**Hand-over after the customer visit: caged flying finger spinner**

The customer is a toy brand that sells through gift shops and online. It designs nothing itself and has its toys made under contract. It wants a palm-sized caged spinner with a powered propeller. A child spins it between finger and thumb, throws it, and catches it again. No phone or remote.

**What they need**
- 300,000 a year.
- No more than 95 mm across and 50 mm high, to fit the brand's tray. No more than 25 g, because it flies near faces.
- The body must keep turning under a firm pinch of 30 N along its axis.
- 5.4 minutes of flight (0.09 h) on a charge. The safety file covers a 3.7 V lithium supply and 3.8 W in flight.
- Full again within 40 minutes, from the USB Micro-B lead that the brand already packs. It must not start while plugged in.
- It stops when caught.
- A 10 mm rod must not get into the cage anywhere.
- It should survive a fall of 1.4 m onto a hard floor.
- Coloured lights that show in flight. The cage is to be metallic red.
- Indoor use, 10 to 35 °C. It has to pass EN 71-1 and EN IEC 62115, so the cell must not be reachable without a tool.

**Money**

They aim at 4.00 US dollars ex works, without packing. The buyer said that every extra motor shows on the shelf price.

**Who makes it**

A plastic toy moulder with a hand assembly line. Its tools must open straight, without side slides. Assemblers have hand presses, screwdrivers and soldering irons, and no alignment fixtures finer than the parts themselves.

# The design

## How much toy can the air carry?

At the 25 g limit the toy weighs 0.245 N. I expect about 0.24 N of lift from a small motor at 3.7 V, so the limit is no use as a design weight. I aim at 20 g, or 0.20 N.

A wide propeller saves power. With a 72 mm disc (0.00407 m²), hovering ideally takes √(0.2³ / (2 × 1.2 × 0.00407)) = 0.9 W. A 50 mm disc would take 1.3 W. A 72 mm propeller needs a cage of about 85 mm, which fits the tray.

The other load cases are the 30 N pinch, the fall (0.020 × 9.81 × 1.4 = 0.27 J), and the spin itself, which I take as 3,000 rpm.

## One motor, and a cage that uses its reaction

| Choice | Options | Decision |
|---|---|---|
| Lift | Four motors and a gyro, or one motor | Four 7 mm motors weigh 10.6 g and break the price. One motor wins |
| Reaction | Second, counter-turning propeller, or a free cage | A second propeller would stop the cage from spinning, which is half the toy |
| Drive | Direct, or geared | Geared, see below |
| Grip | Two stub pivots in the cage, or one through spindle | Stubs send the pinch through bearings and cage. The spindle wins |

The propeller turns clockwise seen from above, and its reaction turns the cage the other way. Eight pitched vanes in the cage then blow down too. Nothing steers the toy; it flies on the tilt of the throw.

## Gearing round the spindle

The coreless motor, 7 × 16 mm, gives 0.64 mN m at 36,500 rpm for 1 A. The propeller wants about 1.8 mN m at 11,400 rpm against the cage. Driven directly, that torque would take 1.8 / 0.64 = 2.8 times the current and empty a 100 mAh cell in about two minutes. It would also put the motor where the spindle has to pass.

So the motor stands 6.3 mm off the axis. A 10-tooth pinion drives a 32-tooth gear of module 0.3: 0.64 × 3.2 = 2.05 mN m, less about 12 % loss, leaves 1.8. That is 2.15 W, shared by the propeller and the cage that turns against it; hovering ideally needs 42 % of it.

The gear's bore runs greased on the spindle. Its hub pushes up against a collar on the spindle with at most 0.24 N on 5.3 mm², or 0.045 MPa. The rotor floats 0.3 mm between the collar and the lower cap, and the pinion's full teeth cover the gear's 2.4 mm face at both ends of that float.

## Keeping the pinch out of the bearings

A 1.99 mm spindle runs from cap to cap, and each cap's bore has a floor that bears on its end. The 30 N gives 30 / 1.99 mm² = 15 MPa on that floor, about half of what polypropylene stands. The cage turns on two bought ball bearings, 2 × 4 × 2 mm, and an axial pinch does not use up its 0.15 mm of end play: it sinks the spindle's 1.59 mm end face about 30 / (1.59 × 1,300) = 0.015 mm into the cap's floor.

Hardened, the spindle yields at about 1,000 N mm (0.77 mm³ × 1,300 MPa). A 1.5 mm spindle would have 43 % of that.

One bearing sits in the hub floor and the other in the hub cover, 15.2 mm apart. A bearing in the lower cage would need a spider across the propeller's stream. The cover's edge is a pilot with at most 0.03 mm a side in the hub's mouth, so the parts line up the bearings without a fixture.

## Packing the hub in balance

The cell is the motor's counterweight. The motor gives 2.65 g × 6.3 mm = 16.7 g mm, and the 3 g cell, nearly opposite, gives about 19 g mm. The other parts settle the remainder, so balance is tested on finished toys.

The cell stands on edge in a moulded cradle. At 3,000 rpm it pulls outward with 0.003 × 0.0063 × 314² = 1.9 N, which a foam pad behind it resists. The board lies across the top on six ledges, 1.8 mm above the cell, with a thin pad between.

## A cage that opens straight out of its mould

Guard rings over sloping vanes would trap steel. I fill each crossing with a web, so the upper cage needs no slides. The lower cage is open in the middle, 45.7 mm wide, and slips over the 32 mm lower cap at the very end. The widest guard opening, from the lower outer ring to the rim, is about 8 mm (7.3 across, 3.0 up).

Polypropylene bends before it breaks. ABS would be a sixth heavier, more than a gram over the cage, and there is no lift to spare for that.

| Piece | Material | Process, and what it asks |
|---|---|---|
| Upper cage, lower cage | PP, metallic red coat | Injection moulded; 0.9° draft, bores masked |
| Hub cover, both caps | PP, black | Injection moulded; ribs instead of thick walls |
| Propeller | PP, white | Injection moulded; parted along the blades' camber |
| Propeller gear | Acetal | Injection moulded, bore reamed |
| Pinion | PA6 | Injection moulded; teeth in one mould half |
| Spindle | Stainless steel 420 | Headed, knurled, hardened, ground; the collar comes from one blow |
| Main board, light strip | FR4 | Etched, placed, reflowed |
| Two pads | Foam | Die cut |

At 300,000 a year the moulds are paid off quickly, so even the pinion is moulded rather than cut from brass.

## Wires, charging and stopping

Everything electric turns with the cage, so no wire crosses a joint. Six leads are soldered to the board: two each for cell, motor and lights. The lights' pair leaves by a window under the socket and runs to a strip with three LEDs, one red, one green and one blue, which shine through holes in one vane. Red needs a lower voltage than green and blue, so each LED has its own resistor on the strip; together they take 16 mA at most, on a fresh cell.

Charging at 1C would take over an hour. I choose a cell rated for 3C and charge it at 0.26 A: 100 / 260 h is 23 minutes, plus the taper. A transistor on the socket's 5 V locks the motor. A shake switch senses the catch, and a side button also stops the motor. A fresh cell gives up to 4.2 V, which would take the toy over its 3.8 W. So the controller has to read the cell's voltage and pulse the motor at 20 kHz, on for 3.7 / 4.2 = 88 % of the time at first and for longer as the cell runs down. This control isn't in the model yet. Three vents over the motor let air in, and it leaves by the lead window.

## Order of work, and getting back in

1. Press one bearing into the hub floor and one into the cover.
2. Press the pinion on the motor, and push the motor into its ribbed sleeve; the pinion passes through the floor.
3. Stake the light strip, set the cell in its cradle, solder the leads and lay in the board.
4. Fit the cover with three screws.
5. Join gear and propeller, pass the spindle through, and press on the lower cap.
6. Push the spindle up through both bearings and press on the upper cap.
7. Snap on the lower cage with four latches, and drive four screws.

Taking out the rim screws and freeing the latches gives access to the propeller. The cover screws lie under the upper cap, which has to be pulled off first. That keeps children from the cell, but makes replacing it a workshop job.

## Check against the brief

The model below still has stiff spokes in its caps and no pulsing of the motor; it can't be released until both are put right.

| Target | Verdict |
|---|---|
| 95 × 50 mm | Met: 85 × 44.8 mm |
| 25 g | Met: 20 g |
| 30 N pinch on the axis | Met: 15 MPa on both cap floors, 10 MPa in the spindle |
| 5.4 minutes | To be tested: 100 mAh / 1.016 A is 5.9 minutes, but at 3.4 V I estimate only 0.21 N of lift against 0.20 N |
| 3.7 V, 3.8 W | Missed on a fresh cell until the pulsing is added: 4.2 × 1.016 = 4.27 W even if the current does not rise. To be tested in flight at the nominal 3.7 V: 3.7 × 1.016 = 3.76 W is only 1 % under the limit, and the motor's 1 A is not yet measured. Pulsed at 88 %, the motor takes 0.88 × 4.2 × 1 = 3.70 W and the lights 4.2 × 0.016 = 0.07 W, together 3.77 W; the power there is to be tested. The start briefly takes 2 A, or 7.4 W; the brand must be asked whether its safety file covers that, and if not, the ramp must be gentler |
| Charged in 40 minutes | To be tested: 23 minutes plus taper |
| No start on the lead; stop when caught | Provided for, to be tested |
| 10 mm rod | Met: about 8 mm at the widest |
| 1.4 m fall | Missed at the worst place. Stopped within 2 mm, it meets 137 N on average; 63 N on the lower cap's rim bends the spindle |
| Lights, red cage | Met for the metallic red coat. A red, a green and a blue LED are provided; how they show in flight is to be tested |
| 10 to 35 °C | To be tested; charging is allowed from 3 to 44 °C |
| EN 71-1, EN IEC 62115 | To be tested; the cell is behind a pressed cap and screws |
| 4.00 dollars | Not costed; served by one motor, moulded gears and moulds without slides. Parts, coat and hand work must be priced before release |
| 300,000 a year | Not shown: the number of mould cavities and the assembly time per toy have to be worked out |

A thicker spindle would help the fall, but it needs larger bearings and adds weight. Instead, the spokes of both caps must be softened until they bend before the spindle does, at less than 63 N on either rim, yet still carry the 30 N pinch. Their section has to be worked out for both, since polypropylene yields later in a blow than in a slow pinch. Drop tests must show that cage and hub then take the rest of the fall, and that the lower rim stays clear of the propeller.

design.py (build123d, millimetres) builds the pieces and their assembly, and ends with product, the parts list, where each made piece names the folder of its shop programs. Its other words: bodies: what moves as one, the first standing still; joins: how the copies of a body hold; joints: a tree, each at 0 in the pose drawn; holds_by: the pair that keeps a setting, or hand, or load; couples: gears, screws, belts and cables; cables: drawn only; order: each copy with the way it comes from, and how far; show: about six seconds of the product at work; set: formed after fitting; yearly: how many are made in a year; spec: the ratings, loads, sizes and flows of such a product; drives: what moves each axis; balances: it walks, flies, swims or balances; tolerances: datums, sizes and fits that matter, by piece. Part 1 of 2:

FILE: design.py
"""Caged flying finger spinner: one motor, one geared propeller, and a vaned cage that spins on a spindle between two finger caps."""
import functools
import math

from build123d import *


# Heights count from the underside of the lower cap. Angles run counter-clockwise from +x, seen from above.
DRAFT = 0.9
SHUT_DRAFT = 3  # where steel shuts on steel
ON_BASE = (Align.CENTER, Align.CENTER, Align.MIN)
OUTWARD = (Align.MIN, Align.CENTER, Align.MIN)
UP, DOWN = (0, 0, 1), (0, 0, -1)

# The saucer: a dome of guard rings above and a shallower one below
RIM_R = 42.5
EQUATOR_Z = 16.9
DOME_Z, DOME_R, DOME_FALL = 30.1, 15, 0.0118  # crown height, crown radius, fall per square millimetre from the crown
WALL = 0.8
BAR_W, BAR_H, BAR_EDGE = 0.9, 1.1, 0.3
UPPER_RINGS = (17.9, 24, 32.3)
LOWER_RINGS = [(23.3, 4.6, 2.2), (32, 6.8, BAR_H)]  # radius, underside, height
SPOKE_ROWS = [(23.3, 4.7, 6.5), (32, 6.9, 8.5), (40.2, 11.15, 12.9)]  # radius, underside, top

# Rim: a band with a narrower step above it, mirrored below the equator
SPLIT_Z, RIM_PARTING_Z = 18, 18.5
STEP_IN, STEP_OUT, STEP_FOOT = 39.75, 40.55, 41
STEP_Z, LEDGE_Z = 22.9, 20.1
SLOTS, SLOT_W, SLOT_Z = 8, 20.8, 16
LATCHES, LATCH_AT, LATCH_W, TONGUE_W = 4, 67.5, 4.6, 4.1
TONGUE_R, TONGUE_END, BARB_Z, BARB_R, BARB_PLAY = 41.1, 13.6, 14.65, 42.05, 0.2
RIM_SCREWS, RIM_SCREW_AT, RIM_SCREW_R, RIM_SEAT_Z = 4, 22.5, 41.1, 19
RIM_BOSS_D, RIM_POST_D = 3.8, 3.3

# Thread-forming screws 1.2 x 4
SCREW_D, SCREW_L, HEAD_D, HEAD_H = 1.2, 4, 2.3, 1
PILOT_D, CLEAR_D, RECESS_D = 0.95, 1.35, 2.4
TIP_ROOM = 0.6

# Vanes. Each row: distance along the rib, offset of the top edge, offset and height of the trailing edge
VANES, VANE_AT = 8, 22.5
VANE_ROWS = [(13.6, 0, -7.6, 22), (17.4, 0, -7.6, 22), (21.2, 0, -7.5, 22), (25, 0, -6.8, 22.1),
             (28.8, 0.1, -5.7, 22), (32.6, 0.6, -4.9, 21.7), (36.4, 1.9, -4.2, 20.8), (40, 3.8, -3.4, 19.6)]
VANE_LAND, VANE_EDGE = 0.7, 0.6
ROOT_W, ROOT_END, PADDLE_CORNER = 3.4, 19, 2.5
WEB_REACH = 0.25  # a ring's web ends this far past the trailing edge
EJECTOR_SPOTS, EJECTOR_D, EJECTOR_PROUD = [(22, -2), (29.5, -2.2)], 2.2, 0.15  # round pads under a vane: distance, offset

# Hub
HUB_Z, FLOOR_Z, HUB_WAIST_Z, HUB_TOP = 19.4, 20.4, 29.6, 39
HUB_FOOT_R, HUB_WAIST_R, HUB_TOP_R = 14.1, 14.5, 14.35
ROOM_FOOT_R, ROOM_TOP_R = 13.2, 13.6
RIB_ROWS = [(29.45, 17.8, 1.04), (30.2, 17.5, 1.01), (31.2, 16.8, 0.98), (36.2, 15.8, 0.81), (37.8, 15.3, 0.75), (38.7, 14.7, 0.72)]  # height, radius, width
SOCKET_AT, SOCKET_NOTCH_W = -90, 8
PANEL_AT, PANEL_NOTCH_W = 174, 6.2  # the notch for button and charge lamp
KEY_AT, KEY_W = -131, 1.7
WINDOW_W, WINDOW_SHIFT, WINDOW_R, WINDOW_Z = 5.6, 0.5, 12.4, 27.6
POST_ANGLES = (-42, 52, 198)  # the second stands aside for the cell's taped end
POST_R, POST_D, POST_TOP = 11.7, 2.55, 37.2
POST_CORE_D, POST_CORE_Z = 1.2, 30
LEDGE_ANGLES, LEDGE_R = (-113, -58, -12, 33, 96, 217), 12.4  # ribs that the board lies on
POCKET_ANGLES, POCKET_D, POCKET_R, POCKET_DEPTH = (-10, 22, 110, 166, 230), 3.2, 11, 0.25

# Spindle and ball bearings 672ZZ
BEARING_BORE, BEARING_D, BEARING_W = 2, 4, 2
BALL_D, BALL_R = 0.6, 1.5
BEARING_SEAT, BEARING_SHOULDER, BEARING_BOSS_D = 3.92, 3.2, 5.5
UPPER_BEARING_Z, COVER_BOSS_D, STEM_RECESS_D = 34.6, 5.4, 4.9
SPINDLE_D, SPINDLE_L, SPINDLE_Z, SPINDLE_CHAMFER = BEARING_BORE - 0.01, 38, 3.8, 0.2  # it slides through the bearings
COLLAR_D, COLLAR_H, COLLAR_LAND_D, COLLAR_CONE = 3.5, 1, 2.6, 0.3  # the cage stands on its land, and the propeller's lift bears on its underside
COLLAR_Z = HUB_Z - COLLAR_H
KNURL_L, CAP_BORE, RUN_BORE = 4.5, 1.9, 2.05
CAP_BAND = 0.045  # either way, on a cap's bore
END_PLAY = 0.15  # of the cage, under the upper cap's nose
END_FLOAT = 0.3  # the rotor is drawn at rest, and rises by this much in flight

# Coreless motor 7 x 16 and its gears, 10 to 32 teeth
CORELESS_MOTOR_D = 7  # can diameter
CORELESS_MOTOR_L = 16  # can length, without the front bearing's nose
CORELESS_MOTOR_SHAFT = 1.0  # shaft diameter
CORELESS_MOTOR_E = 5  # shaft length from the front face
CORELESS_MOTOR_NOSE = 2.5  # diameter of the front bearing's nose
MOTOR_AT, MOTOR_PLAY = -32, 0.2
SLEEVE_BORE, SLEEVE_H = 7.1, 8
GRIP_RIBS, GRIP_RIB_W, GRIP_D = 4, 0.6, 6.91
MODULE, PRESSURE_ANGLE, SHIFT, BACKLASH = 0.3, 20, 0.35, 0.05
PINION_TEETH, PINION_D, PINION_L, PINION_Z = 10, 3.7, 3.6, FLOOR_Z - CORELESS_MOTOR_E  # its shortened tips keep a land of 0.13
PINION_BORE, PINION_GRIP, PINION_HUB_D, PINION_HUB_L, PINION_BEVEL = CORELESS_MOTOR_SHAFT - 0.07, 2, 2.3, 0.3, 0.4
PINION_BAND = 0.03  # either way, on its bore
GEAR_TEETH, GEAR_W, GEAR_Z = 32, 2.4, 16.1
GEAR_D = MODULE * (GEAR_TEETH + 2 - 2 * SHIFT)
CENTRES = MODULE * (PINION_TEETH + GEAR_TEETH) / 2
GEAR_FOOT, GEAR_TOP, GEAR_DISH_R, GEAR_COLLAR_D, GEAR_HUB_D = 10.5, COLLAR_Z - END_FLOAT, 3.5, 5.2, 3.8
DRIVE_SQUARE, DRIVE_PRESS = 3.6, 0.06
GATE_PAD_R, GATE_PAD_D = 3, 1.4

# Propeller. Each row: radius, width, sweep of the middle, height of the middle, pitch angle
BLADES, PROP_AT = 3, 3
PINION_TURN = (MOTOR_AT - PROP_AT) * GEAR_TEETH / PINION_TEETH + 180 / PINION_TEETH  # puts the teeth in mesh
PROP_HUB_D, PROP_Z, PROP_TOP = 9.2, 10.6, 15.2
BLADE_ROWS = [(2.8, 6.4, 0, 12.5, 22), (8, 7.6, 0, 12.7, 23), (13.5, 9.4, 0.1, 13.3, 25.5), (19, 10.4, 0.2, 13.8, 23.5),
              (24.5, 10, 0.2, 14.3, 20.5), (30, 8.8, 0.1, 14.9, 18.5), (35.8, 6.8, 0, 15.6, 16.5)]
BLADE_T, BLADE_EDGE, BLADE_CAMBER, BLADE_CORNER = 0.95, 0.7, 0.55, 1.8

# Finger caps
CAP_WALL, CAP_SPOKES, CAP_NOSE_D, CAP_RIB_W = 1, 4, 3, 1.2
CAP_EYE_D, CAP_EYE_DEPTH = 1.1, 0.3
UPPER_CAP_R, UPPER_CAP_Z, UPPER_CAP_TOP, UPPER_CAP_AT = 13.1, 40.4, 44.8, 55
UPPER_DISH_R, UPPER_DISH_Z, UPPER_DISH_T = 9, 43, 1.4
CAP_SLOTS = [(9.6, 11.6, 2.6), (7.1, 8.4, 3.2), (4.4, 6.1, 3.2)]  # inner radius, outer radius, spoke width
LOWER_CAP_R, LOWER_CAP_H, LOWER_CAP_AT = 16, 6, 20
LOWER_DISC_R, LOWER_HOOP_R, LOWER_DISH_Z, LOWER_SPOKE_W = 6.4, 10.4, 2.6, 1.2
STEM_D = 4.2

# Main board, cover, socket and button
BOARD_R, BOARD_T, BOARD_Z, BOARD_SLOT_W = 13.3, 0.8, 36.2, 7.6
BOARD_TAB_W, BOARD_TAB_R = PANEL_NOTCH_W - 0.2, 13.9
COVER_R, COVER_T, COVER_SEAT_Z = ROOM_TOP_R - 0.03, 1.1, 38  # its edge is the pilot that centres the upper bearing
COVER_FOOT_D, COVER_STEP_D, LIP_W = 4, 7, 5.6
VENTS, VENT_L, VENT_W, VENT_PITCH, VENT_R = 3, 4.6, 1.2, 2.2, 6.8  # over the motor
SOCKET_W, SOCKET_H, SOCKET_L, SOCKET_FACE = 7.5, 2.45, 5, 14.2  # USB Micro-B receptacle
MOUTH_W, MOUTH_H, MOUTH_L = 6.9, 1.85, 3.5  # USB Micro-B mouth
ANCHOR_R, ANCHOR_PITCH, ANCHOR_HOLE = 10.1, 6, 0.8
BUTTON_W, BUTTON_L, BUTTON_H, BUTTON_R, BUTTON_SHIFT = 3, 2, 1.4, 13.3, -1.1
PLUNGER_W, PLUNGER_H, PLUNGER_END, PLUNGER_TRAVEL = 1.8, 0.9, 15, 0.25
LAMP_R, LAMP_SHIFT = 13, 1.6
SILL_PLAY = 0.05  # under socket and button

# Leads. Their holes lie in a row on each side of the board's slot; places are along the slot and across it
WIRE_HOLE, WIRE_ROW = 0.8, 5
WIRE_PADS = {"B-": (-0.3, WIRE_ROW), "M-": (1.6, WIRE_ROW), "M+": (3.5, WIRE_ROW), "B+": (5.4, WIRE_ROW), "L+": (2.9, -WIRE_ROW), "L-": (4.9, -WIRE_ROW)}
CELL_LEAD_D, LEAD_D, LEAD_BEND = 0.7, 0.5, 3  # the radius of a bend, in diameters

# Pouch cell 701417 and its pads, opposite the motor
CELL_AT, CELL_R, CELL_SHIFT = 138, 2.8, -1.7
CELL_T, CELL_H, CELL_L = 7, 14, 17 + 2  # the protection board adds 2
CELL_TAPE, CELL_TAPE_T, CELL_TAPE_H = 4, 4, 12.5  # the pouch's flat seal, with the board folded onto it
POUCH_ENDS = (CELL_SHIFT - CELL_L / 2 + CELL_TAPE, CELL_SHIFT + CELL_L / 2)
CELL_PLAY, CRADLE_H, SPRUE_ROOM = 0.5, 10, 2.4
PAD_W, PAD_H, PAD_T, PAD_CORNER, PAD_SQUEEZE = 6, 10, 4, 1, 1  # behind the cell: it presses with 3 N against 1.9 N of spin, and leaves room to swell
TOP_PAD_W, TOP_PAD_L, TOP_PAD_T = 5, 12, 2  # between the cell and a bare patch of the board

# Light strip, in the frame of the vane that carries it
LIT_VANE_AT = -67.5
STRIP_L, STRIP_W, STRIP_T = 14, 3.4, 0.8
STRIP_MIDDLE, STRIP_YAW, STRIP_FALL, STRIP_ROLL = (30.4, -1.5, 23.5), 11, 14, 36
LEDS, LED_PITCH, LED_H, LED_HOLE, LED_FLARE = 3, 5.2, 0.6, 2.4, 0.4
LUG_T, LUG_W, STAKE_L, STAKE_W, STAKE_H = 0.8, 1.6, 1.8, 2.2, 0.5
CHEEK_L, CHEEK_T, CHEEK_PLAY = 1.2, 0.7, 0.1
STRIP_PADS = {"L+": (-4.9, -0.7), "L-": (-4.9, 0.7)}  # under its inner end


def dome(r):
    """Height of the upper guard at a radius."""
    return DOME_Z - DOME_FALL * (r - DOME_R) ** 2


def mirrored(z):
    """The same height on the other side of the equator."""
    return 2 * EQUATOR_Z - z


def lean(height, angle=DRAFT):
    return height * math.tan(math.radians(angle))


def polar(r, angle, z=0):
    return Vector(r * math.cos(math.radians(angle)), r * math.sin(math.radians(angle)), z)


def turned(angle, z=0):
    return Location((0, 0, z), (0, 0, angle))


def by_slot(along, across, z=0):
    """A point measured from the axis along the board's slot, which points at the motor, and across it."""
    return polar(along, MOTOR_AT, z) + polar(across, MOTOR_AT + 90)


def station(distance):
    """The plane across a vane or blade that lies along +x: sketch x is its offset, sketch y the height."""
    return Plane.YZ.offset(distance)


def ring_of(radius, z, count, start):
    return [turned(start + k * 360 / count, z) * Pos(radius, 0) for k in range(count)]


def spots_at(radius, z, angles):
    return [turned(angle, z) * Pos(radius, 0) for angle in angles]


def turned_section(points, corners=(), radius=0):
    """A solid of revolution from (radius, height) points; the corners named by their index are rounded."""
    with BuildPart() as body:
        with BuildSketch(Plane.XZ) as section:
            Polygon(*points, align=None)
            if corners:
                fillet([section.vertices().sort_by_distance(points[k])[0] for k in corners], radius)
        revolve(axis=Axis.Z)
    return body.part


def drafted_block(r0, r1, width, z0, z1, angle=DRAFT, shift=0):
    """A block along +x, `width` wide at z0 and wider by the draft towards z1."""
    flare = lean(abs(z1 - z0), angle)
    with BuildPart() as block:
        with BuildSketch(station(r0)):
            with Locations((shift, 0)):
                Polygon((-width / 2, z0), (width / 2, z0), (width / 2 + flare, z1), (-width / 2 - flare, z1), align=None)
        extrude(amount=r1 - r0, dir=(1, 0, 0))
    return block.part


def tapered_pin(d, z0, z1, angle=DRAFT):
    """A round of diameter d at z0 that grows by the draft towards z1."""
    return turned_section([(0, z0), (d / 2, z0), (d / 2 + lean(abs(z1 - z0), angle), z1), (0, z1)])


# Upper cage

def guard_bar(r, start, end, corners):
    """A ring whose sides lean out from its top; start and end are depths below the dome."""
    a, b = BAR_W / 2 + lean(start), BAR_W / 2 + lean(end)
    return turned_section([(r - b, dome(r) - end), (r + b, dome(r) - end), (r + a, dome(r) - start), (r - a, dome(r) - start)], corners, BAR_EDGE)


def vane_top(distance, offset):
    return dome(math.hypot(distance, offset)) - 0.1


def root_notch(reach):
    """What is cut from a vane next to the hub, where it is narrow."""
    with BuildPart() as notch:
        for z, more in ((HUB_Z, 0.3), (DOME_Z + 4, -0.3)):
            with BuildSketch(Plane.XY.offset(z)):
                with Locations((ROOT_END - reach + more, -ROOT_W - reach + more)):
                    Rectangle(10, 8, align=(Align.MAX, Align.MAX))
        loft(ruled=True)
    return notch.part


@functools.cache
def over_vane(reach, sink, notched=True):
    """The wedge of air over a vane. It ends `reach` past the trailing edge and dips `sink` into the vane."""
    with BuildPart() as wedge:
        for distance, top, trail, low in VANE_ROWS:
            high = vane_top(distance, top)
            floor = low + VANE_EDGE - sink
            with BuildSketch(station(distance)):
                Polygon((trail - reach, floor), (trail + 0.25, floor), (top, high - sink), (top, high + 2),
                        (trail - reach - lean(high + 2 - floor, SHUT_DRAFT), high + 2), align=None)
        loft()
        if notched:
            add(root_notch(reach), mode=Mode.SUBTRACT)
    return wedge.part


@functools.cache
def vane(pads=True):
    """One vane along +x, with the webs that tie it to the hub, the rings and the rim and leave no undercut."""
    with BuildPart() as webs:
        add(turned_section([(HUB_FOOT_R, HUB_Z + 4), (HUB_WAIST_R + 0.2, HUB_Z + 4), (HUB_WAIST_R + 0.1, HUB_WAIST_Z + 0.15), (HUB_FOOT_R, HUB_WAIST_Z + 0.15)]))
        for r in UPPER_RINGS:
            add(guard_bar(r, 0.4, dome(r) - HUB_Z, ()))
        add(turned_section([(STEP_IN - 0.15, HUB_Z), (STEP_IN + 0.22, HUB_Z), (STEP_IN + 0.22, STEP_Z - 0.4), (STEP_IN - 0.1, STEP_Z - 0.4)]))
        add(over_vane(WEB_REACH, 0.4), mode=Mode.INTERSECT)
    with BuildPart() as blade:
        for distance, top, trail, low in VANE_ROWS:
            high = vane_top(distance, top)
            with BuildSketch(station(distance - 0.05 if distance < ROOT_END else distance + 0.05)):
                Polygon((trail, low), (trail + 0.5, low), (top + VANE_LAND / 2, high - VANE_EDGE), (top + VANE_LAND / 2, high),
                        (top - VANE_LAND / 2, high), (trail, low + VANE_EDGE), align=None)
        loft()
        add(root_notch(0), mode=Mode.SUBTRACT)
        with BuildSketch(Plane.XY.offset(HUB_Z)):  # the paddle's round corner
            with Locations((ROOT_END + PADDLE_CORNER, VANE_ROWS[2][2] + PADDLE_CORNER - 0.3)):
                Rectangle(PADDLE_CORNER + 1, PADDLE_CORNER + 1, align=(Align.MAX, Align.MAX))
                Circle(PADDLE_CORNER, mode=Mode.SUBTRACT)
        extrude(amount=DOME_Z - HUB_Z, mode=Mode.SUBTRACT)
        add([webs.part, hub_rib(), *(ejector_pads() if pads else ())])
    return blade.part


def ejector_pads():
    """Two low round pads on a vane's underside."""
    with BuildPart() as pads:
        for distance, top, trail, low in VANE_ROWS:
            foot, head, high = trail + 0.5, top + VANE_LAND / 2, vane_top(distance, top) - VANE_EDGE
            with BuildSketch(station(distance + 0.05)):
                Polygon((foot, low - EJECTOR_PROUD), (head, high - EJECTOR_PROUD), (head, high + VANE_EDGE / 2), (foot, low + VANE_EDGE / 2), align=None)
        loft()
        with BuildSketch(Plane.XY.offset(HUB_Z - 1)):
            Circle(RIM_R)
            with Locations(*EJECTOR_SPOTS):
                Circle(EJECTOR_D / 2, mode=Mode.SUBTRACT)
        extrude(amount=DOME_Z, mode=Mode.SUBTRACT)
    return pads.solids()


def hub_rib():
    with BuildPart() as rib:
        for z, r, width in RIB_ROWS:
            with BuildSketch(Plane.XY.offset(z)):
                with Locations(((r + ROOM_TOP_R + 0.1) / 2, 0)):
                    SlotOverall(r - ROOM_TOP_R - 0.1, width)
        loft(ruled=True)
    return rib.part


def latch_tongue():
    """A springy tongue whose barb, with its lead-in below, snaps under a bar of the lower cage."""
    with BuildPart() as tongue:
        with BuildSketch(Plane.XZ):
            Polygon((TONGUE_R - 0.75, TONGUE_END), (TONGUE_R + 0.3, TONGUE_END), (BARB_R, BARB_Z - 0.25), (BARB_R, BARB_Z),
                    (latch_face(BARB_Z), BARB_Z), (latch_face(LEDGE_Z - 0.3), LEDGE_Z - 0.3), (TONGUE_R - 0.85, LEDGE_Z - 0.3), align=None)
        extrude(amount=LATCH_W, both=True)
        add(drafted_block(STEP_IN, RIM_R, TONGUE_W, TONGUE_END, LEDGE_Z), mode=Mode.INTERSECT)
    return tongue.part


def latch_face(z):
    """Radius of the tongue's outer face."""
    return TONGUE_R + lean(LEDGE_Z - z)


def latch_notch(bottom):
    """The gap in the rim outside a tongue, through which its barb is moulded."""
    with BuildPart() as notch:
        with BuildSketch(Plane.XZ):
            Polygon((latch_face(bottom), bottom), (RIM_R + 1, bottom), (RIM_R + 1, LEDGE_Z + 0.5), (latch_face(LEDGE_Z + 0.5), LEDGE_Z + 0.5), align=None)
        extrude(amount=LATCH_W / 2, both=True)
    return notch.part


def lead_window():
    """The opening under the socket through which the light strip's leads leave the hub."""
    with BuildPart() as window:
        with Locations(turned(SOCKET_AT)):
            add(drafted_block(WINDOW_R, HUB_WAIST_R + 1, WINDOW_W, WINDOW_Z, HUB_Z - 1, shift=WINDOW_SHIFT))
    return window.part


def strip_place():
    """The light strip's upper face, in the frame of its vane."""
    return Pos(STRIP_MIDDLE) * Rot(Z=STRIP_YAW) * Rot(Y=STRIP_FALL) * Rot(X=STRIP_ROLL)


def led_spots():
    spots = [(strip_place() * Pos((k - (LEDS - 1) / 2) * LED_PITCH, 0, LED_H / 2)).position for k in range(LEDS)]
    return [(spot.X, spot.Y) for spot in spots]


def strip_seat(staked):
    """Three collars and a rib under the lit vane, cut to one plane. Each end of the strip lies between two cheeks, on the head of a heat-staked lug"""
    face = Plane(strip_place())
    ends = [face.from_local_coords((way * (STRIP_L / 2 + 0.2 + LUG_T / 2), 0, -STRIP_T / 2)) for way in (-1, 1)]
    stock = 0 if staked else STAKE_L * STAKE_W * STAKE_H * face.z_dir.Z / (LUG_T * LUG_W)
    with BuildPart() as lugs:
        for end in ends:
            with BuildSketch(Plane.XY.offset(end.Z + 4)):
                with Locations(Location((end.X, end.Y), STRIP_YAW)):
                    Rectangle(LUG_T + 2 * lean(5), LUG_W + 2 * lean(5))
            extrude(amount=-8, taper=DRAFT)
        split(bisect_by=face.offset(-STRIP_T - stock), keep=Keep.TOP)
        if staked:
            with BuildSketch(face.offset(-STRIP_T)):
                with GridLocations(STRIP_L + 0.6, 0, 2, 1):
                    RectangleRounded(STAKE_L, STAKE_W, 0.5)
            extrude(amount=-STAKE_H)
    with BuildPart() as cheeks:
        for way in (-1, 1):
            for side, depth in ((-1, 0), (1, STRIP_T)):
                edge = face.from_local_coords((way * (STRIP_L - CHEEK_L - 0.2) / 2, side * STRIP_W / 2, -depth))
                with BuildSketch(Plane.XY.offset(edge.Z + 4)):
                    with Locations(Location((edge.X, edge.Y), STRIP_YAW) * Pos(0, side * (CHEEK_PLAY + CHEEK_T / 2))):
                        Rectangle(CHEEK_L + 2 * lean(4), CHEEK_T + 2 * lean(4))
                extrude(amount=-7, taper=DRAFT)
        split(bisect_by=face.offset(-STRIP_T - 0.3), keep=Keep.TOP)
    with BuildPart() as seat:
        with BuildSketch(Plane.XY.offset(HUB_Z)):
            with Locations(*led_spots()):
                Circle(LED_HOLE / 2 + 0.7)
            with Locations(Location(led_spots()[1], STRIP_YAW)):
                Rectangle(STRIP_L + 0.4, 1.2)
        extrude(amount=DOME_Z - HUB_Z)
        split(bisect_by=face, keep=Keep.TOP)
        add([lugs.part, cheeks.part])
        add(over_vane(1, 0.33, False), mode=Mode.SUBTRACT)
        add(turned_section([(r, dome(r) - 0.6) for r in (20, 26, 32, 39)] + [(39, DOME_Z + 1), (20, DOME_Z + 1)]), mode=Mode.SUBTRACT)
    return seat.part


def led_flares(more=0):
    """The flared mouths of the LED holes, which blend into the vane's slope."""
    flares, r = [], LED_HOLE / 2 + more
    for x, y in led_spots():
        z = max(point.Z for point, _ in vane(False).find_intersection_points(Axis((x, y, 0), UP))) - LED_FLARE
        flares.append(Pos(x, y, z) * turned_section([(0, 0), (r - 0.1, 0), (r + LED_FLARE, 1.6), (r + LED_FLARE, 2.4), (0, 2.4)]))
    return flares


def lit_vane(staked):
    """The vane that carries the light strip, with a hole for each LED."""
    flares = led_flares()
    with BuildPart() as lit:
        add([vane(False), strip_seat(staked)])
        with Locations(*[(x, y, HUB_Z) for x, y in led_spots()]):
            Cylinder(LED_HOLE / 2, DOME_Z - HUB_Z, align=ON_BASE, mode=Mode.SUBTRACT)
        add(flares, mode=Mode.SUBTRACT)
    return lit.part


def cradle():
    """Flat faces round the cell, which lies along y: a wall inside, open at the sprue; a cheek at each end of the pouch; and a land for the pad, whose sloping top leads it in"""
    foot, root = FLOOR_Z - 0.1, WALL + 2 * lean(CRADLE_H)
    start, end, inside = POUCH_ENDS[0] - CELL_PLAY, POUCH_ENDS[1] + CELL_PLAY, CELL_R - root
    land, land_top = CELL_R + CELL_T + PAD_T - PAD_SQUEEZE, FLOOR_Z + (CELL_H + PAD_H) / 2 + 0.5
    ribs = [(inside, POUCH_ENDS[0] + 1, CELL_R, -SPRUE_ROOM), (inside, SPRUE_ROOM, CELL_R, end + root),
            (inside, end, CELL_R + CELL_T / 2, end + root), (CELL_R + CELL_TAPE_T + CELL_PLAY, start - root, HUB_FOOT_R, start)]
    with BuildPart() as walls:
        with BuildSketch(Plane.XY.offset(foot)):
            for x0, y0, x1, y1 in ribs:
                with Locations((x0, y0)):
                    Rectangle(x1 - x0, y1 - y0, align=(Align.MIN, Align.MIN))
        extrude(amount=CRADLE_H, taper=DRAFT)
        with BuildSketch(Plane.XZ):
            Polygon((land - lean(CELL_H), foot), (HUB_FOOT_R, foot), (HUB_FOOT_R, land_top + 4), (land, land_top), align=None)
        extrude(amount=PAD_W, both=True)
        Cylinder(ROOM_TOP_R + 0.1, BOARD_Z, align=ON_BASE, mode=Mode.INTERSECT)
    return walls.part


def motor_socket():
    """The drafted bore for the motor and the hole for its pinion. Straight ribs, bevelled at the top, grip the can over their length"""
    top = FLOOR_Z + SLEEVE_H
    with BuildPart() as ribs:
        add(turned_section([(GRIP_D / 2, FLOOR_Z), (SLEEVE_BORE, FLOOR_Z), (SLEEVE_BORE, top - 0.7), (SLEEVE_BORE / 2 + 0.2, top - 0.7), (GRIP_D / 2, top - 1.3)]))
        with BuildSketch(Plane.XY.offset(FLOOR_Z)):
            with PolarLocations(GRIP_D / 2, GRIP_RIBS, MOTOR_AT + 45):
                Rectangle(1, GRIP_RIB_W)
        extrude(amount=SLEEVE_H, mode=Mode.INTERSECT)
    with BuildPart() as bore:
        add(turned_section([(0, HUB_Z), (PINION_D / 2 + 0.2, HUB_Z), (PINION_D / 2 + 0.2, FLOOR_Z), (SLEEVE_BORE / 2, FLOOR_Z),
                            (SLEEVE_BORE / 2 + lean(SLEEVE_H - 0.3), top - 0.3), (SLEEVE_BORE / 2 + 0.3, top), (0, top)]))
        add(ribs.part, mode=Mode.SUBTRACT)
    return bore.part


def board_ledge():
    with BuildPart() as ledge:
        with BuildSketch(Plane.XZ):
            Polygon((LEDGE_R - lean(BOARD_Z - FLOOR_Z), FLOOR_Z - 0.1), (ROOM_TOP_R + 0.15, FLOOR_Z - 0.1), (ROOM_TOP_R + 0.15, BOARD_Z), (LEDGE_R, BOARD_Z), align=None)
        extrude(amount=WALL, both=True)
        add(drafted_block(0, HUB_WAIST_R, WALL - 0.1, BOARD_Z + 0.1, HUB_Z), mode=Mode.INTERSECT)
    return ledge.part


def hub():
    """The cup that holds motor, cell and board."""
    posts = spots_at(POST_R, 0, POST_ANGLES)
    with BuildPart() as cup:
        add(turned_section([(0, HUB_Z), (HUB_FOOT_R, HUB_Z), (HUB_WAIST_R, HUB_WAIST_Z), (HUB_TOP_R, HUB_TOP), (ROOM_TOP_R, HUB_TOP),
                            (ROOM_FOOT_R, FLOOR_Z), (0, FLOOR_Z)], (1,), 0.6))
        # Screw posts, tied to the wall and cored from below. They rise through the board, and the cover stands on them alone
        with Locations(*posts):
            add(tapered_pin(POST_D, POST_TOP, FLOOR_Z - 0.1))
            add(drafted_block(0, ROOM_TOP_R - POST_R + 0.1, 1.6, POST_TOP, FLOOR_Z - 0.1))
        # Ledges for the board, bearing boss, motor sleeve and the cell's cradle
        with Locations(*spots_at(0, 0, LEDGE_ANGLES)):
            add(board_ledge())
        add(tapered_pin(BEARING_BOSS_D, HUB_Z + BEARING_W + WALL, FLOOR_Z - 0.1))
        with Locations(polar(CENTRES, MOTOR_AT)):
            add(tapered_pin(SLEEVE_BORE + 2 * WALL + 0.2, FLOOR_Z + SLEEVE_H, FLOOR_Z - 0.1))
        with Locations(turned(CELL_AT)):
            add(cradle())
        # Bores, each with its lead-in
        add(turned_section([(0, HUB_Z), (BEARING_SEAT / 2 + 0.2, HUB_Z), (BEARING_SEAT / 2, HUB_Z + 0.3), (BEARING_SEAT / 2, HUB_Z + BEARING_W),
                            (BEARING_SHOULDER / 2, HUB_Z + BEARING_W), (BEARING_SHOULDER / 2, HUB_Z + BEARING_W + WALL), (0, HUB_Z + BEARING_W + WALL)]), mode=Mode.SUBTRACT)
        with Locations(polar(CENTRES, MOTOR_AT)):
            add(motor_socket(), mode=Mode.SUBTRACT)
        with Locations(*posts):
            add(tapered_pin(POST_CORE_D, POST_CORE_Z, HUB_Z), mode=Mode.SUBTRACT)
            add(pilot_hole(POST_TOP, COVER_SEAT_Z - SCREW_L - TIP_ROOM), mode=Mode.SUBTRACT)
        # Round pockets for the ejector pins
        with Locations(*spots_at(POCKET_R, HUB_Z, POCKET_ANGLES)):
            Cylinder(POCKET_D / 2, POCKET_DEPTH, align=ON_BASE, mode=Mode.SUBTRACT)
        # Notches for the socket, for button and lamp, and for the cover's key; socket and button bear on their sills
        for angle, width, z in ((SOCKET_AT, SOCKET_NOTCH_W, BOARD_Z - SOCKET_H - SILL_PLAY), (PANEL_AT, PANEL_NOTCH_W, BOARD_Z - BUTTON_H - SILL_PLAY),
                                (KEY_AT, KEY_W, HUB_TOP - COVER_T - 0.1)):
            with Locations(turned(angle)):
                add(drafted_block(ROOM_FOOT_R - 0.5, HUB_WAIST_R + 1, width, z, HUB_TOP + 1), mode=Mode.SUBTRACT)
        add(lead_window(), mode=Mode.SUBTRACT)
    return cup.part


def rim_gaps(start, bottom, top):
    """Four gaps in a rim band, each two slots long. The seam steps: the upper half has the piers at the latches, the lower half those at the screws."""
    with BuildPart() as gaps:
        with BuildSketch(Plane.XY.offset(bottom)):
            with Locations(*ring_of(STEP_IN, 0, SLOTS, 0)):
                Rectangle(4, SLOT_W, align=(Align.MIN, Align.CENTER))
            with Locations(*ring_of(STEP_IN, 0, SLOTS // 2, start)):
                Rectangle(4, SLOT_W, align=(Align.MIN, Align.CENTER))
        extrude(amount=top - bottom)
    return gaps.part


def upper_rim():
    band_in = RIM_R - WALL
    with BuildPart() as rim:
        add(turned_section([(STEP_IN, STEP_Z), (STEP_IN + 0.2, LEDGE_Z - WALL), (band_in - 0.05, LEDGE_Z - WALL), (band_in + 0.03, SLOT_Z), (RIM_R - 0.04, SLOT_Z),
                            (RIM_R, RIM_PARTING_Z), (RIM_R - 0.05, LEDGE_Z), (STEP_FOOT, LEDGE_Z), (STEP_OUT, STEP_Z - 0.2)], (0, 6, 8), BAR_EDGE))
        add(rim_gaps(RIM_SCREW_AT, SLOT_Z - 1, SPLIT_Z), mode=Mode.SUBTRACT)
        with Locations(*ring_of(0, 0, LATCHES, LATCH_AT)):
            add(latch_notch(SLOT_Z - 1), mode=Mode.SUBTRACT)
            add(latch_tongue())
        with Locations(*ring_of(0, 0, RIM_SCREWS, RIM_SCREW_AT)):
            add(rim_boss())
    return rim.part


def rim_boss():
    """The seat of a rim screw; on the inside it rises with the step."""
    with BuildPart() as boss:
        with Locations((RIM_SCREW_R, 0, SPLIT_Z)):
            Cylinder(RIM_BOSS_D / 2, STEP_Z - 0.25 - SPLIT_Z, align=ON_BASE)
        add(turned_section([(STEP_FOOT - 0.1, LEDGE_Z + 0.1), (RIM_R + 2, LEDGE_Z + 0.1), (RIM_R + 2, STEP_Z), (STEP_OUT - 0.25, STEP_Z)]), mode=Mode.SUBTRACT)
    return boss.part


@functools.cache
def make_upper_cage(staked=True):
    """As moulded, the light strip's two lugs are straight (staked=False)."""
    rings = [guard_bar(r, 0, BAR_H, (0, 1, 2, 3)) for r in UPPER_RINGS]
    vanes = [place * (vane() if k else lit_vane(staked)) for k, place in enumerate(ring_of(0, 0, VANES, LIT_VANE_AT))]
    recess = turned_section([(0, SPLIT_Z - 0.1), (CLEAR_D / 2, SPLIT_Z - 0.1), (CLEAR_D / 2, RIM_SEAT_Z), (RECESS_D / 2, RIM_SEAT_Z), (RECESS_D / 2 + 0.05, STEP_Z + 1), (0, STEP_Z + 1)])
    recesses = [place * recess for place in ring_of(RIM_SCREW_R, 0, RIM_SCREWS, RIM_SCREW_AT)]
    with BuildPart() as cage:
        add([hub(), upper_rim(), *rings, *vanes])
        add(recesses, mode=Mode.SUBTRACT)
    return cage.part


# Lower cage

def latch_window():
    """The way for a tongue behind the lower band, and the opening under the bar that its barb catches."""
    with BuildPart() as window:
        with BuildSketch(Plane.XZ):
            Polygon((STEP_IN - 1, TONGUE_END - 0.2), (RIM_R + 1, TONGUE_END - 0.2), (RIM_R + 1, BARB_Z + BARB_PLAY), (STEP_IN - 1, BARB_Z + BARB_PLAY), align=None)
        extrude(amount=LATCH_W / 2, both=True)
    return window.part


def spoke():
    with BuildPart() as bar:
        with BuildSketch(Plane.XZ):
            with BuildLine():
                below = ThreePointArc(*[(r, z) for r, z, _ in SPOKE_ROWS])
                above = ThreePointArc(*[(r, z) for r, _, z in SPOKE_ROWS])
                Line(below @ 0, above @ 0)
                Line(below @ 1, above @ 1)
            make_face()
        extrude(amount=BAR_W / 2, both=True)
        fillet(bar.edges().filter_by(GeomType.CIRCLE), BAR_EDGE)
    return bar.part


@functools.cache
def make_lower_cage():
    band_in, ledge, foot = RIM_R - WALL, mirrored(LEDGE_Z), mirrored(STEP_Z)
    with BuildPart() as cage:
        add(turned_section([(STEP_IN, foot), (STEP_OUT, foot + 0.2), (STEP_FOOT, ledge), (RIM_R - 0.05, ledge), (RIM_R, SLOT_Z - 0.2), (RIM_R - 0.03, SPLIT_Z),
                            (band_in, SPLIT_Z), (band_in - 0.05, ledge + WALL), (STEP_IN + 0.2, ledge + WALL)], (0, 1, 3), BAR_EDGE))
        for r, z, height in LOWER_RINGS:
            with BuildSketch(Plane.XZ):
                with Locations((r, z + height / 2)):
                    RectangleRounded(BAR_W, height, BAR_EDGE)
            revolve(axis=Axis.Z)
        with Locations(*ring_of(0, 0, VANES, VANE_AT)):
            add(spoke())
        add(rim_gaps(LATCH_AT, SLOT_Z, SPLIT_Z + 1), mode=Mode.SUBTRACT)
        with Locations(*ring_of(0, 0, LATCHES, LATCH_AT)):
            add(latch_window(), mode=Mode.SUBTRACT)
        with Locations(*ring_of(RIM_SCREW_R, 0, RIM_SCREWS, RIM_SCREW_AT)):
            add(turned_section([(0, ledge - 0.1), (RIM_POST_D / 2 - 0.05, ledge - 0.1), (RIM_POST_D / 2, SLOT_Z - 0.2), (RIM_POST_D / 2 - 0.03, SPLIT_Z), (0, SPLIT_Z)], (1,), BAR_EDGE))
            add(pilot_hole(SPLIT_Z, RIM_SEAT_Z - SCREW_L - TIP_ROOM), mode=Mode.SUBTRACT)
    return cage.part


def pilot_hole(top, bottom):
    flare = lean((top - bottom) / 2)
    return turned_section([(0, bottom), (PILOT_D / 2 - flare, bottom), (PILOT_D / 2 + flare, top - 0.3), (CLEAR_D / 2, top), (0, top)])


# Hub cover and finger caps

@functools.cache
def make_hub_cover():
    under, board_top, seat, mouth = HUB_TOP - COVER_T, BOARD_Z + BOARD_T, UPPER_BEARING_Z, UPPER_BEARING_Z + BEARING_W
    step, boss = FLOOR_Z + CORELESS_MOTOR_L + MOTOR_PLAY, COVER_BOSS_D / 2
    screws = spots_at(POST_R, 0, POST_ANGLES)
    with BuildPart() as cover:
        add(turned_section([(0, under), (COVER_R - 0.3, under), (COVER_R, under + 0.3), (COVER_R, HUB_TOP), (0, HUB_TOP)]))
        # Tongues close the notches of socket and button, and a lip hides the board's edge; the key clocks the cover
        with BuildSketch(Plane.XY.offset(board_top + SILL_PLAY)):
            for angle, width in ((SOCKET_AT, SOCKET_NOTCH_W), (PANEL_AT, PANEL_NOTCH_W)):
                with Locations(turned(angle)):
                    Rectangle(HUB_WAIST_R, width - 0.1, align=(Align.MIN, Align.CENTER))
            Circle(HUB_TOP_R, mode=Mode.INTERSECT)
            Circle(HUB_TOP_R - 1.4, mode=Mode.SUBTRACT)
        extrude(amount=HUB_TOP - board_top - SILL_PLAY)
        with BuildSketch(Plane.XY.offset(BOARD_Z + SILL_PLAY)):
            with Locations(turned(SOCKET_AT) * Pos(0, (SOCKET_NOTCH_W - 0.1) / 2)):
                Rectangle(HUB_WAIST_R, LIP_W, align=(Align.MIN, Align.MAX))
            Circle(HUB_TOP_R, mode=Mode.INTERSECT)
            Circle(BOARD_R + 0.2, mode=Mode.SUBTRACT)
        extrude(amount=BOARD_T)
        with Locations(turned(KEY_AT, under) * Pos(COVER_R - 0.5, 0)):
            Box(HUB_TOP_R - COVER_R + 0.45, KEY_W - 0.15, COVER_T, align=OUTWARD)
        # Three feet stand on the posts; pips that crush hold the board on its ledges, and a rib backs it over the cell
        with BuildSketch(Plane.XY.offset(POST_TOP)):
            with Locations(*screws):
                Circle(COVER_FOOT_D / 2)
            Circle(COVER_R - 0.35, mode=Mode.INTERSECT)
        extrude(amount=under - POST_TOP)
        with Locations(*spots_at(LEDGE_R + 0.2, board_top, LEDGE_ANGLES)):
            Cone(0.35, 0.55, under - board_top, align=ON_BASE)
        with Locations(turned(CELL_AT, board_top + SILL_PLAY) * Pos(CELL_R + CELL_T / 2, 0)):
            Box(WALL, TOP_PAD_L, under - board_top, align=ON_BASE)
        # The bearing lies deep, so that the cap's stem is long; the step of its boss holds the motor down
        add(turned_section([(0, seat - WALL), (boss - 0.5, seat - WALL), (boss - 0.03, seat - 0.3), (boss, step), (COVER_STEP_D / 2, step), (COVER_STEP_D / 2, under), (0, under)]))
        add(turned_section([(0, seat - WALL), (BEARING_SHOULDER / 2, seat - WALL), (BEARING_SHOULDER / 2, seat), (BEARING_SEAT / 2, seat), (BEARING_SEAT / 2, mouth - 0.1),
                            (STEM_RECESS_D / 2, mouth + 0.6), (STEM_RECESS_D / 2 + 0.05, HUB_TOP), (0, HUB_TOP)]), mode=Mode.SUBTRACT)
        # The spin draws air in by these vents, along the motor and out by the lead window
        with BuildSketch(Plane.XY.offset(under)):
            with Locations(turned(MOTOR_AT) * Pos(VENT_R, 0)):
                with GridLocations(0, VENT_PITCH, 1, VENTS):
                    SlotOverall(VENT_L, VENT_W)
        extrude(amount=COVER_T, mode=Mode.SUBTRACT)
        with Locations(*spots_at(POST_R, HUB_TOP, POST_ANGLES)):
            CounterBoreHole(CLEAR_D / 2, RECESS_D / 2, HUB_TOP - COVER_SEAT_Z)
    return cover.part


def upper_dish(r):
    """Height of the upper cap's finger dish."""
    return UPPER_DISH_Z + (UPPER_CAP_TOP - UPPER_DISH_Z) * min(r / UPPER_DISH_R, 1) ** 2


def cap_rib():
    """A rib under a spoke carries the pinch to the stem"""
    root, knee, skirt, low = CAP_NOSE_D / 2, UPPER_DISH_R * 2 / 3, UPPER_CAP_R - CAP_WALL * 0.7, HUB_TOP + 0.5
    with BuildPart() as rib:
        with BuildSketch(Plane.XZ):
            Polygon((root, low), (knee - 2, low), (skirt, UPPER_CAP_Z + 2), *[(r, upper_dish(r) - CAP_WALL / 2) for r in (skirt, UPPER_DISH_R, knee, root)], align=None)
        extrude(amount=CAP_RIB_W, both=True)
        add(drafted_block(0, UPPER_CAP_R, CAP_RIB_W, HUB_TOP, UPPER_CAP_TOP), mode=Mode.INTERSECT)
    return rib.part


@functools.cache
def make_upper_cap():
    nose, spindle_top, stem_r = UPPER_BEARING_Z + BEARING_W + END_PLAY, SPINDLE_Z + SPINDLE_L, STEM_D / 2
    under = UPPER_CAP_TOP - UPPER_DISH_T
    with BuildPart() as cap:
        with BuildSketch(Plane.XZ) as section:
            with BuildLine():
                dish = TangentArc((0, UPPER_DISH_Z), (UPPER_DISH_R, UPPER_CAP_TOP), tangent=(1, 0))
                back = TangentArc((0, UPPER_DISH_Z - UPPER_DISH_T - 0.05), (UPPER_DISH_R + 0.2, under), tangent=(1, 0))
                Polyline(dish @ 1, (UPPER_CAP_R - 0.1, UPPER_CAP_TOP), (UPPER_CAP_R, UPPER_CAP_Z), (UPPER_CAP_R - CAP_WALL, UPPER_CAP_Z),
                         (UPPER_CAP_R - CAP_WALL - 0.1, under), back @ 1)
                Line(back @ 0, dish @ 0)
            make_face()
            fillet(section.vertices().group_by(Axis.Y)[-1], 0.6)
        revolve(axis=Axis.Z)
        add(turned_section([(0, nose), (CAP_NOSE_D / 2, nose), (stem_r, nose + 0.6), (stem_r + 0.07, UPPER_DISH_Z - 0.5), (0, UPPER_DISH_Z - 0.5)]))
        with Locations(*ring_of(0, 0, CAP_SPOKES, 0)):
            add(cap_rib())
        for inner, outer, spoke_w in CAP_SLOTS:
            with BuildSketch(Plane.XY.offset(UPPER_CAP_Z)) as slots:
                Circle(outer)
                Circle(inner, mode=Mode.SUBTRACT)
                with PolarLocations(0, CAP_SPOKES):
                    Rectangle(UPPER_CAP_R, spoke_w, align=(Align.MIN, Align.CENTER), mode=Mode.SUBTRACT)
                fillet(slots.vertices(), 0.3)
            extrude(amount=UPPER_CAP_TOP - UPPER_CAP_Z, mode=Mode.SUBTRACT)
        add(spindle_socket(nose, spindle_top), mode=Mode.SUBTRACT)
        with Locations((0, 0, UPPER_DISH_Z)):
            Cylinder(CAP_EYE_D / 2, 2 * CAP_EYE_DEPTH, mode=Mode.SUBTRACT)
    return cap.part


def spindle_socket(mouth, floor):
    """A cap's bore, 0.09 tight on the spindle's knurled end, with a lead-in and a floor that takes the pinch"""
    lead_in = mouth - math.copysign(0.3, mouth - floor)
    return turned_section([(0, mouth), (CAP_BORE / 2 + 0.1, mouth), (CAP_BORE / 2, lead_in), (CAP_BORE / 2, floor), (0, floor)])


def lower_dish(r):
    """Height of the lower cap's finger dish."""
    return LOWER_DISH_Z * (1 - (r / (LOWER_CAP_R - CAP_WALL)) ** 2)


@functools.cache
def make_lower_cap():
    nose = GEAR_FOOT  # the rotor lies on it at rest
    drum_r, drum_top, inner = PROP_HUB_D / 2, nose - 0.5, LOWER_CAP_R - CAP_WALL
    with BuildPart() as cap:
        # Spokes: tall ribs from the rim to the drum, and inside the drum to the stem
        with Locations(*ring_of(0, 0, CAP_SPOKES, 0)):
            add(drafted_block(STEM_D / 2 - 0.4, inner + 0.4, LOWER_SPOKE_W - 0.2, LOWER_CAP_H + 1.5, 0))
        add(turned_section([(drum_r - 0.3, LOWER_CAP_H + 1.6), (LOWER_CAP_R, LOWER_CAP_H - 1.6), (LOWER_CAP_R, drum_top)]), mode=Mode.SUBTRACT)
        add(turned_section([(0, 0), (LOWER_DISC_R, 0), (LOWER_DISC_R, lower_dish(LOWER_DISC_R) + CAP_WALL), (drum_r + 0.08, LOWER_DISH_Z + CAP_WALL),
                            (drum_r, drum_top), (drum_r - 0.9, drum_top), (drum_r - 1, LOWER_DISH_Z + CAP_WALL), (STEM_D / 2, LOWER_DISH_Z + CAP_WALL),
                            (STEM_D / 2 - 0.1, drum_top), (CAP_NOSE_D / 2 + 0.1, nose), (0, nose)]))
        add(turned_section([(LOWER_HOOP_R - 0.55, 0), (LOWER_HOOP_R + 0.55, 0), (LOWER_HOOP_R + 0.5, lower_dish(LOWER_HOOP_R) + 1.4), (LOWER_HOOP_R - 0.5, lower_dish(LOWER_HOOP_R) + 1.4)]))
        with BuildSketch(Plane.XZ):  # the dish for the fingertip
            with BuildLine():
                dish = TangentArc((0, LOWER_DISH_Z), (inner + 0.5, 0.2), tangent=(1, 0))
                Polyline(dish @ 1, (inner + 0.5, -1), (0, -1), dish @ 0)
            make_face()
        revolve(axis=Axis.Z, mode=Mode.SUBTRACT)
        add(turned_section([(inner - 0.15, 0), (LOWER_CAP_R - 0.1, 0), (LOWER_CAP_R, LOWER_CAP_H), (inner, LOWER_CAP_H)], (0, 1), 0.4))
        add(spindle_socket(nose, SPINDLE_Z), mode=Mode.SUBTRACT)
        with Locations((0, 0, LOWER_DISH_Z)):
            Cylinder(CAP_EYE_D / 2, 2 * CAP_EYE_DEPTH, mode=Mode.SUBTRACT)
    return cap.part


# Rotor

def blade_line(row, rise=0, reach=0):
    """Leading edge, middle and trailing edge of a blade's camber line. The leading edge is the high, clockwise one."""
    _, width, sweep, z, pitch = row
    half = width / 2 + reach
    return [(sweep - half, z + rise + lean(half, pitch)), (sweep, z + rise + BLADE_CAMBER), (sweep + half, z + rise - lean(half, pitch))]


def blade():
    with BuildPart() as foil:
        for row in BLADE_ROWS:
            with BuildSketch(station(row[0])):
                with BuildLine():
                    sides = [ThreePointArc(blade_line(row, way * BLADE_EDGE / 2)[0], blade_line(row, way * BLADE_T / 2)[1], blade_line(row, way * BLADE_EDGE / 2)[2]) for way in (1, -1)]
                    Line(sides[0] @ 0, sides[1] @ 0)
                    Line(sides[0] @ 1, sides[1] @ 1)
                make_face()
        loft()
        tip, width = BLADE_ROWS[-1][:2]
        with BuildSketch(Plane.XY.offset(PROP_Z)):  # round tip corners
            with Locations((tip - BLADE_CORNER - 0.05, 0)):
                Rectangle(2 * BLADE_CORNER, 2 * width, align=(Align.MIN, Align.CENTER))
                RectangleRounded(2 * BLADE_CORNER + 0.02, width + 0.9, BLADE_CORNER, mode=Mode.SUBTRACT)
        extrude(amount=SPLIT_Z - PROP_Z, mode=Mode.SUBTRACT)
    return foil.part


def drive_hole():
    with BuildSketch() as hole:
        RectangleRounded(DRIVE_SQUARE - DRIVE_PRESS, DRIVE_SQUARE - DRIVE_PRESS, 0.8)
    return hole.sketch

@functools.cache
def make_propeller():
    r, middle = PROP_HUB_D / 2, (PROP_Z + PROP_TOP) / 2
    with BuildPart() as propeller:
        add(turned_section([(0, PROP_Z), (r - 0.05, PROP_Z), (r, middle), (r - 0.05, PROP_TOP), (0, PROP_TOP)]))
        with Locations(*ring_of(0, 0, BLADES, 0)):
            add(blade())
        # The square that takes the gear's torque, and four pockets that core the boss
        with BuildSketch(Plane.XY.offset(PROP_Z)):
            add(drive_hole())
        extrude(amount=PROP_TOP - PROP_Z, mode=Mode.SUBTRACT)
        chamfer(propeller.faces().filter_by(Plane.XY).sort_by(Axis.Z)[-1].inner_wires()[0].edges(), 0.3)
        with BuildSketch(Plane.XY.offset(PROP_Z)):
            Circle(r - 0.85)
            Rectangle(DRIVE_SQUARE + 1.5, DRIVE_SQUARE + 1.5, mode=Mode.SUBTRACT)
            with PolarLocations(0, 2, 45, 180):
                Rectangle(PROP_HUB_D, WALL, mode=Mode.SUBTRACT)
        extrude(amount=2.8, mode=Mode.SUBTRACT)
    return propeller.part


def tooth_outline(teeth, shift, tip_d):
    """Involute spur teeth, the first centred on +x."""
    pitch_r, alpha = MODULE * teeth / 2, math.radians(PRESSURE_ANGLE)
    base_r, tip_r, root_r = pitch_r * math.cos(alpha), tip_d / 2, pitch_r - MODULE * (1.25 - shift)
    thickness = MODULE * (math.pi / 2 + 2 * shift * math.tan(alpha)) - BACKLASH

    def flank(r, middle, side):
        roll = math.acos(min(base_r / r, 1))
        return polar(r, middle + side * math.degrees(thickness / 2 / pitch_r + math.tan(alpha) - alpha - math.tan(roll) + roll))

    start = max(base_r, root_r)
    radii = [start + (tip_r - start) * f for f in (0, 0.25, 0.6, 1)]
    with BuildSketch() as wheel:
        with BuildLine():
            for k in range(teeth):
                middle, following = k * 360 / teeth, (k + 1) * 360 / teeth
                for side in (-1, 1):
                    Spline(*[flank(r, middle, side) for r in radii])
                    if root_r < base_r:
                        Line(flank(root_r, middle, side), flank(base_r, middle, side))
                ThreePointArc(flank(tip_r, middle, -1), polar(tip_r, middle), flank(tip_r, middle, 1))
                ThreePointArc(flank(root_r, middle, 1), polar(root_r, (middle + following) / 2), flank(root_r, following, -1))
        make_face()
    return wheel.sketch


@functools.cache
def make_gear(bore=RUN_BORE):
    """Its long bore, moulded small and reamed, and its hub's face are the propeller's greased plain bearing; its square shank drives the propeller"""
    foot, web, face = GEAR_FOOT, GEAR_Z + 1, GEAR_Z + GEAR_W
    with BuildPart() as gear:
        with BuildSketch(Plane.XY.offset(foot)):
            RectangleRounded(DRIVE_SQUARE, DRIVE_SQUARE, 0.83)
        extrude(amount=PROP_TOP - foot)
        chamfer(gear.edges().group_by(Axis.Z)[0], 0.2)
        with Locations((0, 0, PROP_TOP)):
            Cylinder(GEAR_COLLAR_D / 2, GEAR_Z - PROP_TOP, align=ON_BASE)
        with BuildSketch(Plane.XY.offset(GEAR_Z)):
            add(tooth_outline(GEAR_TEETH, -SHIFT, GEAR_D))
        extrude(amount=GEAR_W)
        add(turned_section([(0, GEAR_TOP), (GEAR_HUB_D / 2 - 0.05, GEAR_TOP), (GEAR_HUB_D / 2, web), (GEAR_DISH_R - 0.05, web), (GEAR_DISH_R, face), (0, face)]), mode=Mode.SUBTRACT)
        with Locations(*ring_of(GATE_PAD_R, web, 3, 0)):  # pads for the gate, outside the thrust face
            Cylinder(GATE_PAD_D / 2, face - web, align=ON_BASE)
        add(turned_section([(0, foot), (bore / 2, foot), (bore / 2, GEAR_TOP - 0.2), (RUN_BORE / 2 + 0.15, GEAR_TOP), (0, GEAR_TOP)]), mode=Mode.SUBTRACT)
    return gear.part


def make_pinion():
    """Conditioned in room air until it is tough, then pushed on flush with the shaft's tip, the motor's rear end on an anvil. Bevelled tooth ends lead the gear in"""
    hub_r, tip_r, bore_r = PINION_HUB_D / 2, PINION_D / 2 + 0.05, PINION_BORE / 2
    with BuildPart() as pinion:
        extrude(tooth_outline(PINION_TEETH, SHIFT, PINION_D), amount=PINION_L)
        add(turned_section([(hub_r, 0), (tip_r, 0), (tip_r, PINION_HUB_L + PINION_BEVEL), (hub_r, PINION_HUB_L)]), mode=Mode.SUBTRACT)
        add(turned_section([(0, 0), (bore_r, 0), (bore_r, PINION_GRIP), (bore_r + 0.06, PINION_GRIP + 0.3), (bore_r + 0.1, PINION_L), (0, PINION_L)]), mode=Mode.SUBTRACT)
    return pinion.part


def make_spindle():
    """Both ends are knurled over KNURL_L, and ground to size with the rest, so that they pass the bearings and the gear"""
    collar = COLLAR_Z - SPINDLE_Z
    with BuildPart() as spindle:
        Cylinder(SPINDLE_D / 2, SPINDLE_L, align=ON_BASE)
        chamfer(spindle.edges().filter_by(GeomType.CIRCLE), SPINDLE_CHAMFER)
        add(turned_section([(0, collar), (COLLAR_D / 2, collar), (COLLAR_D / 2, collar + COLLAR_H - COLLAR_CONE), (COLLAR_LAND_D / 2, collar + COLLAR_H), (0, collar + COLLAR_H)]))
    return spindle.part


# Boards and pads

def anchor_spots():
    """Where the socket's two legs pass through the board."""
    return [(turned(SOCKET_AT) * Pos(ANCHOR_R, side * ANCHOR_PITCH / 2)).position for side in (-1, 1)]


def make_main_board():
    """Drawn parts side up. It is fitted face down, so every angle and every y is reversed."""
    with BuildPart() as board:
        with BuildSketch() as outline:
            Circle(BOARD_R)
            with Locations(turned(-PANEL_AT)):
                Rectangle(BOARD_TAB_R, BOARD_TAB_W, align=(Align.MIN, Align.CENTER))
            fillet(outline.vertices().sort_by_distance(polar(BOARD_R - 1, -PANEL_AT))[:2], 0.5)
            with Locations(turned(-MOTOR_AT) * Pos(BOARD_R, 0)):
                SlotCenterToCenter(2 * BOARD_R, BOARD_SLOT_W, mode=Mode.SUBTRACT)
            with Locations(*spots_at(POST_R + 1, 0, [-angle for angle in POST_ANGLES[1:]])):
                SlotCenterToCenter(2, POST_D + 0.25, mode=Mode.SUBTRACT)
            with Locations(*[turned(-MOTOR_AT) * Pos(along, -across) for along, across in WIRE_PADS.values()]):
                Circle(WIRE_HOLE / 2, mode=Mode.SUBTRACT)
            with Locations(*[(spot.X, -spot.Y) for spot in anchor_spots()]):
                Circle(ANCHOR_HOLE / 2, mode=Mode.SUBTRACT)
        extrude(amount=BOARD_T)
    return board.part


def make_light_strip():
    with BuildPart() as strip:
        with BuildSketch():
            RectangleRounded(STRIP_L, STRIP_W, 0.6)
        extrude(amount=STRIP_T)
    return strip.part


def make_foam_pad():
    with BuildPart() as pad:
        with BuildSketch():
            RectangleRounded(PAD_H, PAD_W, PAD_CORNER)
        extrude(amount=PAD_T)
    return pad.part


def make_top_pad():
    with BuildPart() as pad:
        with BuildSketch():
            RectangleRounded(TOP_PAD_W, TOP_PAD_L, PAD_CORNER)
        extrude(amount=TOP_PAD_T)
    return pad.part


# Bought parts

def make_screw():
    with BuildPart() as screw:
        add(turned_section([(0, -SCREW_L), (0.1, -SCREW_L), (SCREW_D / 2, 1 - SCREW_L), (SCREW_D / 2, 0), (HEAD_D / 2, 0), (HEAD_D / 2, HEAD_H), (0, HEAD_H)], (5,), 0.45))
        with Locations((0, 0, HEAD_H)):  # cross recess
            with PolarLocations(0, 2, 0, 180):
                Box(1.3, 0.3, 1.1, mode=Mode.SUBTRACT)
    return screw.part


def make_bearing_inner():
    with BuildPart() as ring:
        add(turned_section([(BEARING_BORE / 2, 0), (1.3, 0), (1.3, BEARING_W), (BEARING_BORE / 2, BEARING_W)], (0, 3), 0.05))
        with Locations((0, 0, BEARING_W / 2)):  # raceway
            Torus(BALL_R, BALL_D / 2 + 0.02, mode=Mode.SUBTRACT)
    return ring.part


def make_bearing_outer():
    r, land, shield = BEARING_D / 2, 1.7, 0.15
    with BuildPart() as ring:
        add(turned_section([(land, 0), (r, 0), (r, BEARING_W), (land, BEARING_W), (land, BEARING_W - shield), (1.33, BEARING_W - shield), (1.33, shield), (land, shield)], (1, 2), 0.1))
        with Locations((0, 0, BEARING_W / 2)):
            Torus(BALL_R, BALL_D / 2)
    return ring.part


def make_coreless_motor_can():
    with BuildPart() as can:
        with Locations((0, 0, -CORELESS_MOTOR_L / 2)):
            Cylinder(CORELESS_MOTOR_D / 2, CORELESS_MOTOR_L)
        fillet(can.edges().group_by(Axis.Z)[-1], 0.4)  # drawn can: rounded at the front, rolled over the plastic cap at the rear
        with Locations((0, 0, 0.2)):
            Cylinder(CORELESS_MOTOR_NOSE / 2, 0.6)
        with Locations((0, 0, -CORELESS_MOTOR_L)):
            Cylinder(CORELESS_MOTOR_D / 2 - 0.5, 0.8, mode=Mode.SUBTRACT)  # the rear cap lies 0.4 inside the rim
        with PolarLocations(CORELESS_MOTOR_D * 0.3, 3, 90):
            Hole(0.35, 0.6)  # vent dimples
        with Locations((0, 0, 0.5)):
            Hole(CORELESS_MOTOR_SHAFT / 2 + 0.03, CORELESS_MOTOR_L - 1.5)
    return can.part


def make_coreless_motor_shaft():
    with BuildPart() as shaft:
        with Locations((0, 0, CORELESS_MOTOR_E)):
            Cylinder(CORELESS_MOTOR_SHAFT / 2, CORELESS_MOTOR_E + CORELESS_MOTOR_L - 3, align=(Align.CENTER, Align.CENTER, Align.MAX))
        chamfer(shaft.edges().group_by(Axis.Z)[-1], 0.1)
    return shaft.part
